Subject: Eyelash curler for our own-label make-up range

Hello,

We'd like you to design a scissor-grip eyelash curler for our own-label range in chemists and supermarkets. Customers use one at a bathroom mirror, with the thumb and one finger of one hand, on either eye. We expect to sell 500,000 a year. The factory cost should stay at or below about 0.60 euro each, unpacked.

It has to take the whole upper lash line in one go: up to 23 mm straight across, on a curve of roughly 15 to 20 mm radius. The jaws must open by at least 6 mm to pass over the lashes. A light squeeze of 5 N should put at least 15 N on the lashes, and they must come out bent, not cut.

Fingers up to 14 mm thick must fit. Closed, it should go into a box 115 mm long, 70 mm deep and 42 mm wide, and weigh no more than 20 g, because it travels in a handbag.

People are rough with these. A hard squeeze of 8 N, or the same pull outwards with the jaws fully open, must leave nothing bent. After 10,000 closings it should still swing freely without feeling loose.

It lives in damp bathrooms and meets skin oil, mascara and cleaning wipes. The metal should be bright rose gold all over. Whatever wears against the lashes must be replaceable by the customer, by hand and without tools.

Please send us a proposal with your reasons.

Kind regards,
Product manager, beauty accessories

# The design

**What the hand gives and the lashes need**

The lashes need three times the finger force (15 N from 5 N) and a 6 mm opening. For strength I take 10 N at the fingers, a quarter above the brief's 8 N. There are two load cases: a squeeze on closed jaws, and a pull against the open stop.

**Bringing the jaws together**

| Layout | Sized at the brief's limits | Result |
|---|---|---|
| Plain tongs, lashes 30 mm from the pivot | Three-to-one needs the fingers 90 mm beyond the pivot: 120 mm in all | Over 115 mm |
| Pad sliding on one central post | The post stands either in the lid's place or in the lashes' path | Unusable |
| Pad sliding on two posts outside the lash line, driven by a short crank | Posts 32 mm apart, 36.8 mm over everything | Chosen |

The handle therefore forks into two posts with a fixed curved plate near their tips. A lever turns on the handle. Its short nose pushes a link, and the link pushes a padded carrier up the posts.

**How long the nose should be**

Thumb and finger pull together along a line 37 to 46 mm from the pivot, depending on where they sit in the loops. With a 10.2 mm nose, the pad rises about 10.5 mm per radian near the closed position. So 5 N gives 5 × 37 / 10.5 = 17.6 N at worst, and 10 N gives up to 10 × 46 / 10.5 = 44 N. I design the jaw for 50 N.

A 15 mm nose would give only about 12 N from 5 N. A 7 mm nose would move the carrier about 5.4 mm in the same 45° swing, short of the 6 mm. The 10.2 mm nose moves it 7.8 mm.

**Handles from coil wire**

| Handle stock | Working | Result |
|---|---|---|
| Blanked 1.2 mm strip | 101 × 37 × 1.2 mm is 35 g of steel for an 8 g handle, and the loop must be twisted square to the fork | Too much scrap for the cost aim |
| 3.0 mm wire | Handle and lever go from 14 to 22 g | Over 20 g |
| 2.0 mm wire | Flattened to 1.2 mm it is 2.6 mm wide: 0.1 mm beside a 2.4 mm hole | No pivot |
| 2.4 mm wire | Flattens to 1.2 × 4 mm: 0.8 mm beside the hole | Chosen |

Handle and lever are each one wire, doubled into a finger loop. The squeeze bends two round strands: 10 × 46 / (2 × 1.36 mm³) = 170 MPa at most, against 355 MPa yield.

**A pivot that is tight but free**

The handle's flats leave a 2.55 mm slot. The lever's two flats lie face to face in it, 2.4 mm thick, so the side play is 0.15 mm. A plain rivet would clamp all four layers when set. This one has a shoulder: its 2.3 mm body passes three flats, and its 2.0 mm tail clamps only the fourth. The lever stays free when the tail is rolled, as long as the narrow shoulder isn't crushed. Trials must set a rolling force that it bears.

The open stop is a lug coined inside each handle flat. The nose lands on them about 2 mm from the pivot, so a 10 N pull on the squeeze's longest arm becomes 10 × 46 / 2 = 230 N; I allow 240 N. Link, carrier and posts carry none of it.

**A level landing on leaning posts**

The posts lean 11.5° away from the eye, while the carrier lies square to the handle. The middle of the plate stands about 7 mm in front of the posts, so a level-cut edge would meet the pad unevenly. The edge therefore falls 1.4 mm towards its ends (7.1 × tan 11.5°) and lands level. Both its corners are rounded by 0.25 mm so that lashes bend over it.

The carrier tips by about 2° over the full movement. Its ear holes are 2.8 mm on 2.4 mm posts; allowing for the lean, about 0.25 mm stays free.

The pad stands 1.5 mm above the carrier's wall in the middle. Squeezing 5° past the closed position sinks the edge by about 1 mm.

**Pieces and processes at 500,000 a year**

| Piece | Material | Process | What it asks of the shape |
|---|---|---|---|
| Handle | S355 wire, 2.4 mm | Wire forming, coining, piercing | Flats that keep the wire's section area |
| Lever | S355 wire, 2.4 mm | Wire forming, coining, piercing, cropping | Both ends pressed together |
| Link | S355 wire, 1.5 mm | Wire forming; upset and peened at assembly | A base round enough to thread through the nose |
| Carrier | DC01, 0.46 mm | Drawn, trimmed, pierced | Rounded floor; holes last |
| Upper plate | S355 strip, 0.76 mm | Progressive die | One thickness; curled sleeves |
| Rivet | C10C | Cold headed; rolled at assembly | Hollow tail |
| Pad | Silicone | Moulded | Parting line off the working face |

S355 here stands for cold-drawn wire and cold-rolled strip of that strength. Nothing is machined. All seven pieces are made to drawing; only wire, strip and silicone are bought.

**Order of assembly**

1. Thread the link through the lever's nose, then upset its collars. They are wider than the hole, so the link is captive.
2. Put the lever into the handle's slot, push the rivet through and roll its tail.
3. Slide the carrier down the posts onto the link's tips and peen them.
4. Slide the plate's sleeves onto the posts. With the lever pressed onto its squeeze lugs, set the plate in a jig, level with the carrier and 0.2 mm above its walls, and spot weld it.
5. Plate the whole metal assembly in one go: bright nickel, then rose gold.
6. Open the jaws and press in the pad.

**Check against the brief**

| Target | Verdict |
|---|---|
| Box 115 × 70 × 42 mm | Met: 101 × 62 × 37 mm closed |
| 20 g | Met: 18 g |
| 14 mm fingers | Met: loops 15.8 mm wide inside |
| One hand, either eye | Met: a loop each for thumb and finger, and jaws alike left and right |
| Opening 6 mm | Met: about 7.5 mm between edge and pad |
| 15 N from 5 N | To be tested: 17.6 N at worst before friction, which may take most of the margin; if it falls short, the nose must be shorter |
| Lash line 23 mm | Met: the pad's full-height face spans 25 mm |
| Curve 15 to 20 mm | Met: plate 15.6 mm, pad 18.6 mm |
| Bent, not cut | To be tested |
| 8 N squeeze and pull | To be tested; at 10 N the fork's foot is estimated only 3% below yield, and the carrier's floor may exceed it (see below) |
| 10,000 closings | To be tested |
| Damp, oils, wipes, rose gold | To be tested; plating will be thin between the pivot's flats |
| Pad changed by hand | To be tested: it is only pressed in, but the removal force isn't known |
| 500,000 a year | Not shown: the processes suit it, but cycle times must be worked out, above all for assembly |
| 0.60 euro | Not costed; served by coil wire, no machining and a single plating run; pieces, assembly and plating must be priced before release |

**Weak spots still open**

- Sideways bending is the weakest direction. Held by the loops and pushed sideways at the head with 10 N, the pivot flats see an estimated 550 MPa, which only the hardening from coining can bear. They may fold at about 16 N. The wire must be specified with a yield above 550 MPa, or the flats made thicker.
- The foot of the fork comes close to yield locally at 10 N, an estimated 345 MPa; at the brief's 8 N that is 276 MPa. Stronger wire would help here too.
- Over the last 3 mm at each end of the pad, the edge lands 0.3 to 0.6 mm off its centre line. That is outside the 23 mm lash line.
- If all the force falls on the pad's two ends, the carrier's floor beside the link's tips may yield. Setting the plate level in its jig guards against this, but the floor's stress must be worked out, and the sheet thickened if it yields.
- Nickel lies under a thin gold layer next to the skin, so nickel release needs testing. If it is too high, the underlayer must be nickel-free.

**A squeeze without the pad**

In normal use the pad limits the squeeze. With it out, the carrier could travel on until it met the plate's sleeves. From about 7° past the closed position the plate's edge would be down between the carrier's metal walls, where it can nip the eyelid or tear out lashes. Each handle flat therefore has a second lug, beside the open stop, that halts the lever at 6°: after the 5° of a firm squeeze, and with the edge still 0.2 mm above the walls. Lid skin can still be pinched in that gap, so the pack must warn against use without the pad.

The lever lands on this pair about 2.3 mm from the pivot, so a 10 N squeeze becomes 10 × 46 / 2.3 = 200 N, less than the open stops take. One degree is only about 0.04 mm at the lugs, which is why the plate is set in its jig with the lever pressed onto them. They must still be tested with a 10 N squeeze, pad out.

design.py (build123d, millimetres) builds the pieces and their assembly, and ends with product, the parts list, where each made piece names the folder of its shop programs. Its other words: bodies: what moves as one, the first standing still; joins: how the copies of a body hold; joints: a tree, each at 0 in the pose drawn; holds_by: the pair that keeps a setting, or hand, or load; stops: copies that meet at the end of a range; loops: pins that close a linkage; order: each copy with the way it comes from, and how far; show: about six seconds of the product at work; stands: false if it is held, hung or bolted down; set: formed after fitting; along: threaded on before the wire is fixed; yearly: how many are made in a year; spec: the ratings, loads, sizes and flows of such a product.

FILE: design.py
"""Eyelash curler of bent wire: a lever and a forked link push a padded carrier up two posts against a curved plate."""
from math import acos, asin, cos, degrees, radians, sin, sqrt, tan

from build123d import *


# Wire of handle and lever, and their coined flats
WIRE, BEND_R = 2.4, 4.5
STRAND_X = 1.25  # the two strands of each lie side by side
FLAT_T, FLAT_W, FLAT_R = 1.2, 4, 0.4
FLAT_TAIL, STEP_AT, RUN_OUT = 4.8, 5.2, 7.8  # below the pivot: the full width ends, a step leads back to the round, the taper ends

# Finger loops, on the wire's centre line
LOOP_W, LOOP_H, LOOP_SHOULDER = 18.2, 30.8, 18.3
LOOP_R, SHOULDER_R = 12, 11

# Pivot stack, from the middle out: lever flat, play, handle flat
SIDE_PLAY = 0.075  # set by the rivet's shoulder
SLOT_X = FLAT_T + SIDE_PLAY  # inner face of a handle flat
CHEEK_X = SLOT_X + FLAT_T  # outer face
PIVOT_HOLE, TAIL_HOLE = 2.4, 2.05  # for the rivet's body, and for its tail in the right flat; 0.8 of metal stays beside them

# Handle: one wire from post to post; its flats lie to the outside, and leave a slot for the lever
HANDLE_L = 55.7
FLAT_TOP, TOP_RUN_OUT = 4, 7  # above the pivot: the flats narrow into the fork
LUG_H, LUG_W, LUG_END = 1, 1, 4.2  # the open stop: a lug coined inside each flat, on which the lever's nose lands; the squeeze lug beside it runs down to the step
POST_X, POST_L, POST_LEAN = 16, 20.9, 11.5
FOOT_Z, FOOT_R = 5.3, 3
ELBOW_Y, ELBOW_Z, ELBOW_R = 1.6, 23.6, 6
TIP_CHAMFER = 0.2
HEAD = Pos(0, ELBOW_Y, ELBOW_Z) * Rot(POST_LEAN, 0, 0)  # z along the posts, from their elbows

# Lever: its flats lie face to face
LEVER_L = 60.1
CRANK, CRANK_AT = 36, 12.3  # angle between nose and shank, and the bend's distance from the pivot
NOSE_ARM, NOSE_L = 10.2, 12.6  # from the pivot to the link's hole, and to the tip
NOSE_R, STEP_CHAMFER = 1.5, 0.5
LINK_HOLE, LINK_MOUTH = 1.9, 0.3  # the mouths are chamfered, so that the bent link threads through
SHUT_ANGLE = 21  # between the two shanks
OPEN_ANGLE = 45  # 7.8 mm of the carrier's travel
SQUEEZE_ANGLE = 5  # a firm squeeze sinks the plate's edge 1 mm into the pad
HALT_ANGLE = 6  # with the pad out, the squeeze lugs halt the lever here; at about 7 the carrier's walls would reach the edge

# Pad carrier: a drawn trough square to the handle, with an ear round each post
CARRIER_T, FLOOR_Z = 0.46, 34.2
TROUGH_R, TROUGH_H = 18.6, 3.3
TROUGH_W = 2.9
FLOOR_R = 0.5  # inside
EAR_R, EAR_H = 2.4, 1.1
EAR_HOLE = WIRE + 0.4  # lets the carrier tip as the nose swings
WALL_X, WALL_H, RAMP, RAMP_R = 14.2, 2.7, 2.4, 1.5  # the outer wall falls gently to here, then down a ramp to the ear's rim
INNER_RAMP_Y = -12.6  # the inner wall's ramp
EAR_Y = ELBOW_Y - (FLOOR_Z + CARRIER_T / 2 - ELBOW_Z) * tan(radians(POST_LEAN))
EAR_REACH = TROUGH_R - TROUGH_W / 2 - CARRIER_T + EAR_R  # from the trough's centre
TROUGH = Pos(0, EAR_Y + sqrt(EAR_REACH**2 - POST_X**2), FLOOR_Z)

# Pad, of about 40 Shore A
PAD_W = TROUGH_W + 0.2  # squeezed in the trough
BEAD_H, BEAD_R, BEAD_Z, BEAD_SPAN = 0.1, 0.5, 1.3, 70  # a bead along each side keeps the grip when the pad comes out thin
NOTCH_W, NOTCH_H = 2.6, 0.45  # underneath, over the link's peened tips
PAD_H, PAD_SPAN, PAD_TOP_R, PAD_END_R = 4.35, 100, 1.1, 2.2

# Link: half widths, and places of the bends from the nose up
LINK_WIRE, LINK_R = 1.5, 4
LINK_BASE_X, LINK_BASE_R = 2.4, 2.4  # round enough to pass the nose's hole
LINK_BENDS = [(3.8, 2.9, 17.1), (4.9, -5, 24.7)]
LINK_TIP_X, LINK_NECK = 6.2, 3.5  # the necks are parallel to the posts, so that the carrier slides onto both
COLLAR_D, COLLAR_H = 2.2, 0.8
TIP_HOLE, PEEN_H = 1.7, 0.4  # each tip goes through the carrier's floor and is peened over it
LINK_PIN = Vector(0, NOSE_ARM * sin(radians(SHUT_ANGLE + CRANK)), NOSE_ARM * cos(radians(SHUT_ANGLE + CRANK)))
TIP_Y = -sqrt(TROUGH_R**2 - LINK_TIP_X**2)  # on the trough's centre line

# Upper plate: heights run along the posts, from their elbows
PLATE_T = 0.76
PLATE_R = 15.6  # to the middle of the strip
PLATE_MIDDLE, PLATE_RUN = 2, 0.8  # straights in the middle and before each sleeve
SLEEVE_Z, SLEEVE_H = 15.2, 4.4
SLEEVE_BORE = WIRE + 0.06  # slides onto its post
SLEEVE_ANGLE = 295  # curled from behind the post round to its front
EDGE_Z, EDGE_DROP = 17.05, 1.4  # the working edge in the middle, and its fall to the ends
EDGE_R = 0.25  # rounds the edge over which the lashes bend
CROWN_Z = 22.6
STEP, SCOOP, PLATE_END = (9.9, 21.6), (11.5, 20.5), (14.7, 19.8)  # (x, z) along the top edge

# Shouldered semi-tubular rivet, as set
RIVET_D, RIVET_TAIL = PIVOT_HOLE - 0.1, TAIL_HOLE - 0.05  # the tail is wide enough to roll over without splitting
RIVET_HEAD, RIVET_K, RIVET_POINT = 3.6, 0.6, 0.4  # the oval head, and the cone that ends the bore
RIVET_BORE, ROLL_D, ROLL_H = 1.4, 3.1, 0.55

LEAN, PIVOT_Z = 18.5, 60.7
HELD = Pos(0, 0, PIVOT_Z) * Rot(LEAN, 0, 0)


def loop_corners(y, bottom, side):
    """Corners (x, y, z, radius) of a finger loop, which crosses from the left strand to the right one."""
    out = y + side * LOOP_W
    return [(-STRAND_X, y, bottom, BEND_R), (-STRAND_X / 3, out, bottom, LOOP_R),
            (STRAND_X / 3, out, bottom + LOOP_SHOULDER, SHOULDER_R), (STRAND_X, y, bottom + LOOP_H, BEND_R)]


def mirrored(corners):
    return [(-x, y, z, r) for x, y, z, r in reversed(corners)]


def handle_corners():
    tip = (HEAD * Pos(POST_X, 0, POST_L)).position
    right = [(STRAND_X, 0, FOOT_Z, FOOT_R), (POST_X, ELBOW_Y, ELBOW_Z, ELBOW_R), (*tip, 0)]
    return [*mirrored(right), *loop_corners(0, -HANDLE_L, 1), *right]


def on_nose(distance):
    """(y, z) of the lever's nose at that distance from the pivot; the lever's z runs along its shank."""
    return distance * sin(radians(CRANK)), distance * cos(radians(CRANK))


def lever_corners(end):
    """The lever's wire, to that distance past the pivot."""
    crank_y, crank_z = on_nose(-CRANK_AT)
    right = [(STRAND_X, crank_y, crank_z, BEND_R), (STRAND_X, *on_nose(end), 0)]
    return [*mirrored(right), *loop_corners(crank_y, -LEVER_L, -1), *right]


def link_corners(end):
    """The link's wire, to that distance past the carrier's underside."""
    seat, up = (TROUGH * Pos(LINK_TIP_X, TIP_Y, CARRIER_T / 2)).position, Plane(HEAD).z_dir
    leg = [(LINK_BASE_X, LINK_PIN.Y, LINK_PIN.Z, LINK_BASE_R), *[(*bend, LINK_R) for bend in LINK_BENDS],
           (*(seat - up * LINK_NECK), LINK_R), (*(seat + up * (end - CARRIER_T / 2)), 0)]
    return [*mirrored(leg), *leg]


def tip_centres():
    return [(side * LINK_TIP_X, TIP_Y) for side in (-1, 1)]


def round_wire(corners, d):
    points = [Vector(c[:3]) for c in corners]
    with BuildPart() as wire:
        with BuildLine() as path:
            FilletPolyline(*points, radius=[c[3] for c in corners[1:-1]])
        with BuildSketch(Plane(points[0], x_dir=(1, 0, 0), z_dir=points[1] - points[0])):
            Circle(d / 2)
        sweep(path=path.wire())
    return wire.part


def coined_flats(x, *above):
    """Both flats along z, x from the middle; they spread out of the round strands, and go on by the (z, width) above."""
    with BuildPart() as flats:
        for middle, z, width in ((STRAND_X, -RUN_OUT, FLAT_T), (x, -FLAT_TAIL, FLAT_W), *((x, *row) for row in above)):
            with BuildSketch(Plane.XY.offset(z)), Locations((middle, 0)):
                RectangleRounded(FLAT_T, width, FLAT_R)
        loft(ruled=True)
        mirror(about=Plane.YZ)
    return flats.part


def handle_wire():
    with BuildPart() as wire:
        add(round_wire(handle_corners(), WIRE))
        chamfer(faces().filter_by(GeomType.PLANE).edges(), TIP_CHAMFER)
    return wire.part


def make_handle():
    with BuildPart() as handle:
        add(handle_wire())
        add(coined_flats(SLOT_X + FLAT_T / 2, (FLAT_TOP, FLAT_W), (TOP_RUN_OUT, FLAT_T)))
        with BuildSketch(Plane.XY.offset(-STEP_AT)):
            Rectangle(2 * SLOT_X, 2 * FLAT_W)
        extrude(amount=ELBOW_Z, mode=Mode.SUBTRACT)
        with BuildSketch(Plane.YZ.offset(SLOT_X - LUG_H), Plane.YZ.offset(-SLOT_X - FLAT_T / 2)):
            with Locations((FLAT_W / 2, -LUG_END)):
                Rectangle(LUG_W, LUG_END, align=(Align.MAX, Align.MIN))
            with Locations((0, -STEP_AT)):
                Rectangle(LUG_W, STEP_AT, align=(Align.MAX, Align.MIN))
            for swing in (OPEN_ANGLE, -HALT_ANGLE):
                Rectangle(FLAT_W, NOSE_L, rotation=-SHUT_ANGLE - CRANK - swing, mode=Mode.SUBTRACT)
        extrude(amount=LUG_H + FLAT_T / 2)
        for side, d in ((-1, PIVOT_HOLE), (1, TAIL_HOLE)):
            with BuildSketch(Plane.YZ):
                Circle(d / 2)
            extrude(amount=side * CHEEK_X, mode=Mode.SUBTRACT)
    return handle.part


def make_lever():
    with BuildPart() as flats:
        add(coined_flats(FLAT_T / 2, (NOSE_L, FLAT_W)))
        with BuildSketch(Plane.YZ):
            RectangleRounded(FLAT_W, 2 * NOSE_L, NOSE_R)
        extrude(amount=FLAT_T, both=True, mode=Mode.INTERSECT)
        with Locations(Plane.YZ):
            Hole(PIVOT_HOLE / 2)
        with Locations([Plane((side * FLAT_T, 0, NOSE_ARM), z_dir=(side, 0, 0)) for side in (-1, 1)]):
            CounterSinkHole(LINK_HOLE / 2, LINK_HOLE / 2 + LINK_MOUTH, FLAT_T, 90)
    with BuildPart() as lever:
        add(round_wire(lever_corners(-STEP_AT), WIRE))
        chamfer(faces().filter_by(GeomType.PLANE).edges(), STEP_CHAMFER)
        add(flats.part, rotation=(-CRANK, 0, 0))
    return lever.part


def make_link():
    """As set: the collars are upset under the carrier's floor, and the tips fill its holes and are peened over it."""
    with BuildPart() as link:
        add(round_wire(link_corners(-COLLAR_H / 2), LINK_WIRE))
        for d, z, height in ((COLLAR_D, -COLLAR_H, COLLAR_H), (TIP_HOLE, 0, CARRIER_T), (COLLAR_D, CARRIER_T, PEEN_H)):
            with BuildSketch(Plane(TROUGH).offset(z)), Locations(tip_centres()):
                Circle(d / 2)
            extrude(amount=height)
        rims = edges().filter_by(lambda e: e.geom_type == GeomType.CIRCLE and abs(e.radius - COLLAR_D / 2) < 0.01).group_by(Axis.Z)
        fillet(rims[0] + rims[-1], PEEN_H / 2)
    return link.part


def on_arc(radius, angle):
    """(x, y) on an arc about the origin, so many degrees from its crown at -y."""
    return Vector(radius * sin(radians(angle)), -radius * cos(radians(angle)))


def carrier_outline(inset=0):
    """The trough from above, about its centre: the outer wall runs off its arc straight into the ears."""
    inner, outer = TROUGH_R - TROUGH_W / 2 - CARRIER_T, TROUGH_R + TROUGH_W / 2 + CARRIER_T
    ear = degrees(asin(POST_X / EAR_REACH))
    run_off = ear - degrees(acos((outer - EAR_R) / EAR_REACH))
    centre, r = on_arc(EAR_REACH, ear), EAR_R - inset
    a, b, c = on_arc(outer - inset, run_off), centre + on_arc(r, run_off), centre - on_arc(r, ear)
    left = [Vector(-p.X, p.Y) for p in (a, b, c)]
    with BuildSketch() as outline:
        with BuildLine():
            Line(a, b)
            ThreePointArc(b, centre + Vector(r, 0), c)
            mirror(about=Plane.YZ)
            ThreePointArc(left[0], on_arc(outer - inset, 0), a)
            ThreePointArc(left[2], on_arc(inner + inset, 0), c)
        make_face()
    return outline.sketch


def trough_form(inset, height):
    """The outside of the trough (inset 0) or its inside (inset by the wall)."""
    with BuildPart() as form:
        with BuildSketch(Plane.XY.offset(inset)):
            add(carrier_outline(inset))
        extrude(amount=height - inset)
        fillet(edges().group_by(Axis.Z)[0], FLOOR_R + CARRIER_T - inset)
    return form.part


def ear_centres():
    return [(side * POST_X, EAR_Y - TROUGH.position.Y) for side in (-1, 1)]


def make_carrier():
    with BuildPart() as carrier:
        add(trough_form(0, TROUGH_H + 1))
        add(trough_form(CARRIER_T, TROUGH_H + 1), mode=Mode.SUBTRACT)
        with BuildSketch(Plane.XZ) as front:
            with BuildLine():
                Polyline((WALL_X, WALL_H), (WALL_X + RAMP, EAR_H), (EAR_REACH, EAR_H), (EAR_REACH, -1), (0, -1))
                mirror(about=Plane.YZ)
                ThreePointArc((-WALL_X, WALL_H), (0, TROUGH_H), (WALL_X, WALL_H))
            make_face()
            fillet([v for v in front.vertices() if 0 < abs(v.X) < EAR_REACH - 1], RAMP_R)
        extrude(amount=2 * TROUGH_R, mode=Mode.INTERSECT)
        with BuildSketch(Plane.YZ):
            Polygon((INNER_RAMP_Y, TROUGH_H), (INNER_RAMP_Y + RAMP, EAR_H), (0, EAR_H), (0, TROUGH_H), align=None)
        extrude(amount=EAR_REACH, both=True, mode=Mode.SUBTRACT)
        with Locations(ear_centres()):
            Hole(EAR_HOLE / 2)
        with Locations(tip_centres()):
            Hole(TIP_HOLE / 2)
    return carrier.part


def make_pad():
    with BuildPart() as pad:
        with BuildSketch(Plane.XZ.rotated((0, 0, -90 - PAD_SPAN / 2))), Locations((TROUGH_R, PAD_H / 2)):
            Rectangle(PAD_W, PAD_H)
        revolve(axis=Axis.Z, revolution_arc=PAD_SPAN)
        fillet(edges().group_by(Axis.Z)[-1].filter_by(GeomType.LINE), PAD_END_R)
        fillet(edges().group_by(Axis.Z)[-1].filter_by(GeomType.CIRCLE), PAD_TOP_R)
        fillet(edges().group_by(Axis.Z)[0].filter_by(GeomType.CIRCLE), FLOOR_R + 0.1)
        with BuildSketch(Plane.XZ.rotated((0, 0, -90 - BEAD_SPAN / 2))):
            with Locations([(TROUGH_R + side * (PAD_W / 2 + BEAD_H - BEAD_R), BEAD_Z) for side in (-1, 1)]):
                Circle(BEAD_R)
        revolve(axis=Axis.Z, revolution_arc=BEAD_SPAN)
        with BuildSketch(), Locations(tip_centres()):
            Rectangle(NOTCH_W, 2 * PAD_W)
        extrude(amount=NOTCH_H, mode=Mode.SUBTRACT)
    return pad.part


def plate_layout():
    """The angle of each half arc, and the y of the plate's crown, that bring the sleeves onto the posts."""
    across, reach = PLATE_R + (SLEEVE_BORE + PLATE_T) / 2, POST_X - PLATE_MIDDLE / 2
    angle = degrees(asin(reach / sqrt(across**2 + PLATE_RUN**2)) - asin(PLATE_RUN / sqrt(across**2 + PLATE_RUN**2)))
    return angle, across * cos(radians(angle)) - PLATE_RUN * sin(radians(angle)) - PLATE_R


def plate_front():
    """The band seen from the front, between the sleeves."""
    end, top = PLATE_END
    with BuildSketch() as front:
        with BuildLine():
            Line((end, EDGE_Z - EDGE_DROP), (end, top))
            ThreePointArc(PLATE_END, SCOOP, STEP)
            mirror(about=Plane.YZ)
            ThreePointArc((-STEP[0], STEP[1]), (0, CROWN_Z), STEP)
            ThreePointArc((-end, EDGE_Z - EDGE_DROP), (0, EDGE_Z), (end, EDGE_Z - EDGE_DROP))
        make_face()
    return front.sketch


def make_plate():
    angle, crown = plate_layout()
    with BuildLine():
        middle = Line((0, crown), (PLATE_MIDDLE / 2, crown))
        arc = JernArc(middle @ 1, middle % 1, PLATE_R, angle)
        run = PolarLine(arc @ 1, PLATE_RUN, angle)
        curl = JernArc(run @ 1, run % 1, (SLEEVE_BORE + PLATE_T) / 2, -SLEEVE_ANGLE)
    with BuildPart() as plate:
        with BuildSketch():
            trace([middle, arc], PLATE_T)
            mirror(about=Plane.YZ)
        extrude(amount=CROWN_Z + 1)
        with BuildSketch(Plane.XZ):
            add(plate_front())
        extrude(amount=PLATE_R, both=True, mode=Mode.INTERSECT)
        fillet(edges().filter_by(lambda e: e.center().Z < EDGE_Z + EDGE_R and e.length > 1.2 * PLATE_T), EDGE_R)
        with BuildSketch(Plane.XY.offset(SLEEVE_Z)):
            trace([run, curl], PLATE_T)
            mirror(about=Plane.YZ)
        extrude(amount=SLEEVE_H)
    return plate.part


def rivet_body():
    """The rivet as far as the right flat's outer face; z = 0 is the underside of the head."""
    shoulder, grip = CHEEK_X + SLOT_X, 2 * CHEEK_X
    with BuildPart() as body:
        with BuildSketch(Plane.XZ):
            with BuildLine():
                Polyline((RIVET_HEAD / 2, RIVET_K / 4), (RIVET_HEAD / 2, 0), (RIVET_D / 2, 0), (RIVET_D / 2, -shoulder),
                         (RIVET_TAIL / 2, -shoulder), (RIVET_TAIL / 2, -grip), (RIVET_BORE / 2, -grip), (0, RIVET_POINT - grip), (0, RIVET_K))
                TangentArc((0, RIVET_K), (RIVET_HEAD / 2, RIVET_K / 4), tangent=(1, 0))
            make_face()
        revolve(axis=Axis.Z)
    return body.part


def make_rivet():
    """As set: the hollow tail is rolled over, and clamps the right flat against the shoulder."""
    across, wall = (ROLL_D - RIVET_BORE) / 2, (RIVET_TAIL - RIVET_BORE) / 2
    with BuildPart() as rivet:
        add(rivet_body())
        with BuildSketch(Plane.XZ):
            with Locations(((ROLL_D - across) / 2, -2 * CHEEK_X)):
                SlotOverall(2 * ROLL_H, across, rotation=90)
                SlotOverall(2 * (ROLL_H - wall), across - 2 * wall, rotation=90, mode=Mode.SUBTRACT)
                Rectangle(ROLL_D, ROLL_D, align=(Align.CENTER, Align.MIN), mode=Mode.SUBTRACT)
        revolve(axis=Axis.Z)
    return rivet.part


if __name__ == "__main__":
    assembly = Compound(children=[
        HELD * make_handle(),  # Handle-1
        HELD * Rot(-SHUT_ANGLE, 0, 0) * make_lever(),  # Lever-1
        HELD * Pos(-CHEEK_X, 0, 0) * Rot(0, -90, 0) * make_rivet(),  # Rivet-1
        HELD * make_link(),  # Link-1
        HELD * TROUGH * make_carrier(),  # Carrier-1
        HELD * TROUGH * Pos(0, 0, CARRIER_T) * make_pad(),  # Pad-1
        HELD * HEAD * make_plate(),  # Upper plate-1
    ])


def at(*point):
    return list((HELD * Pos(*point)).position)


ALONG_HANDLE, ALONG_POSTS = list(Plane(HELD).z_dir), list(Plane(HELD * HEAD).z_dir)
ROSE = "#f0a888 gold"  # rose gold over bright nickel
WIRE_STEEL = "structural steel S355"

product = {
    "name": "Eyelash curler",
    "yearly": 500000,
    "pieces": {
        "Handle": {"folder": "handle", "material": WIRE_STEEL, "finish": ROSE},
        "Lever": {"folder": "lever", "material": WIRE_STEEL, "finish": ROSE},
        "Link": {"folder": "link", "material": WIRE_STEEL, "finish": ROSE, "set": True},
        "Carrier": {"folder": "carrier", "material": "steel DC01", "finish": ROSE},
        "Upper plate": {"folder": "plate", "material": "structural steel S355", "finish": ROSE},
        "Pad": {"folder": "pad", "material": "silicone", "finish": "#d9d0c5 plastic"},
        "Rivet": {"folder": "rivet", "material": "cold-heading steel C10C", "finish": ROSE, "set": True},
    },
    "bodies": {"frame": ["Handle-1", "Upper plate-1", "Rivet-1"], "lever": ["Lever-1"], "jaw": ["Link-1", "Carrier-1", "Pad-1"]},
    "joins": [
        ["Rivet-1", "Handle-1", "stake"],
        ["Upper plate-1", "Handle-1", "weld"],  # set level in a jig, with the lever on its squeeze lugs, then spot welded to both posts
        ["Link-1", "Carrier-1", "stake"],
        ["Pad-1", "Carrier-1", "press"],
    ],
    "joints": [
        {"name": "open", "type": "hinge", "on": "frame", "moves": "lever", "at": at(0, 0, 0), "axis": [-1, 0, 0],
         "range": [-SQUEEZE_ANGLE, OPEN_ANGLE], "holds_by": "hand"},
        {"name": "link", "type": "hinge", "on": "lever", "moves": "jaw", "at": at(*LINK_PIN), "axis": [1, 0, 0]},  # only follows the lever, over some 50 degrees
    ],
    "loops": [{"between": ["frame", "jaw"], "type": "slot", "at": at(0, EAR_Y, FLOOR_Z + CARRIER_T / 2), "axis": [1, 0, 0], "along": ALONG_POSTS}],
    "stops": [{"joint": "open", "at": -SQUEEZE_ANGLE, "between": ["Pad-1", "Upper plate-1"]},  # a soft stop: the hand's force sets its depth
              {"joint": "open", "at": OPEN_ANGLE, "between": ["Lever-1", "Handle-1"]}],
    "order": [
        {"put": ["Handle-1"]},
        {"group": "lever and link", "steps": [
            {"put": ["Link-1"]},
            {"put": ["Lever-1"], "along": "Link-1"}]},  # over a plain tip and round the bends; the collars are upset afterwards
        {"put": ["@lever and link"], "from": ALONG_HANDLE, "travel": 110},
        {"put": ["Rivet-1"], "from": [-1, 0, 0], "travel": 10},
        {"put": ["Carrier-1"], "from": ALONG_POSTS, "travel": 15},
        {"put": ["Upper plate-1"], "from": ALONG_POSTS, "travel": 10},
        {"put": ["Pad-1"], "path": [[3.5 * v for v in ALONG_HANDLE], [0, -15, 0]]},  # after plating, and with the jaws opened for it
    ],
    "show": [{"move": {"open": OPEN_ANGLE}, "seconds": 1.5}, {"move": {"open": -SQUEEZE_ANGLE}, "seconds": 1.5},
             {"move": {"open": OPEN_ANGLE}, "seconds": 1.5}, {"move": {"open": 0}, "seconds": 1.5}],
    "stands": False,
    "spec": {"size": [37, None, 102], "grams": 18, "loads": [{"joint": "open", "newtons": 10}]},  # a firm squeeze, or a pull against the open stop
}
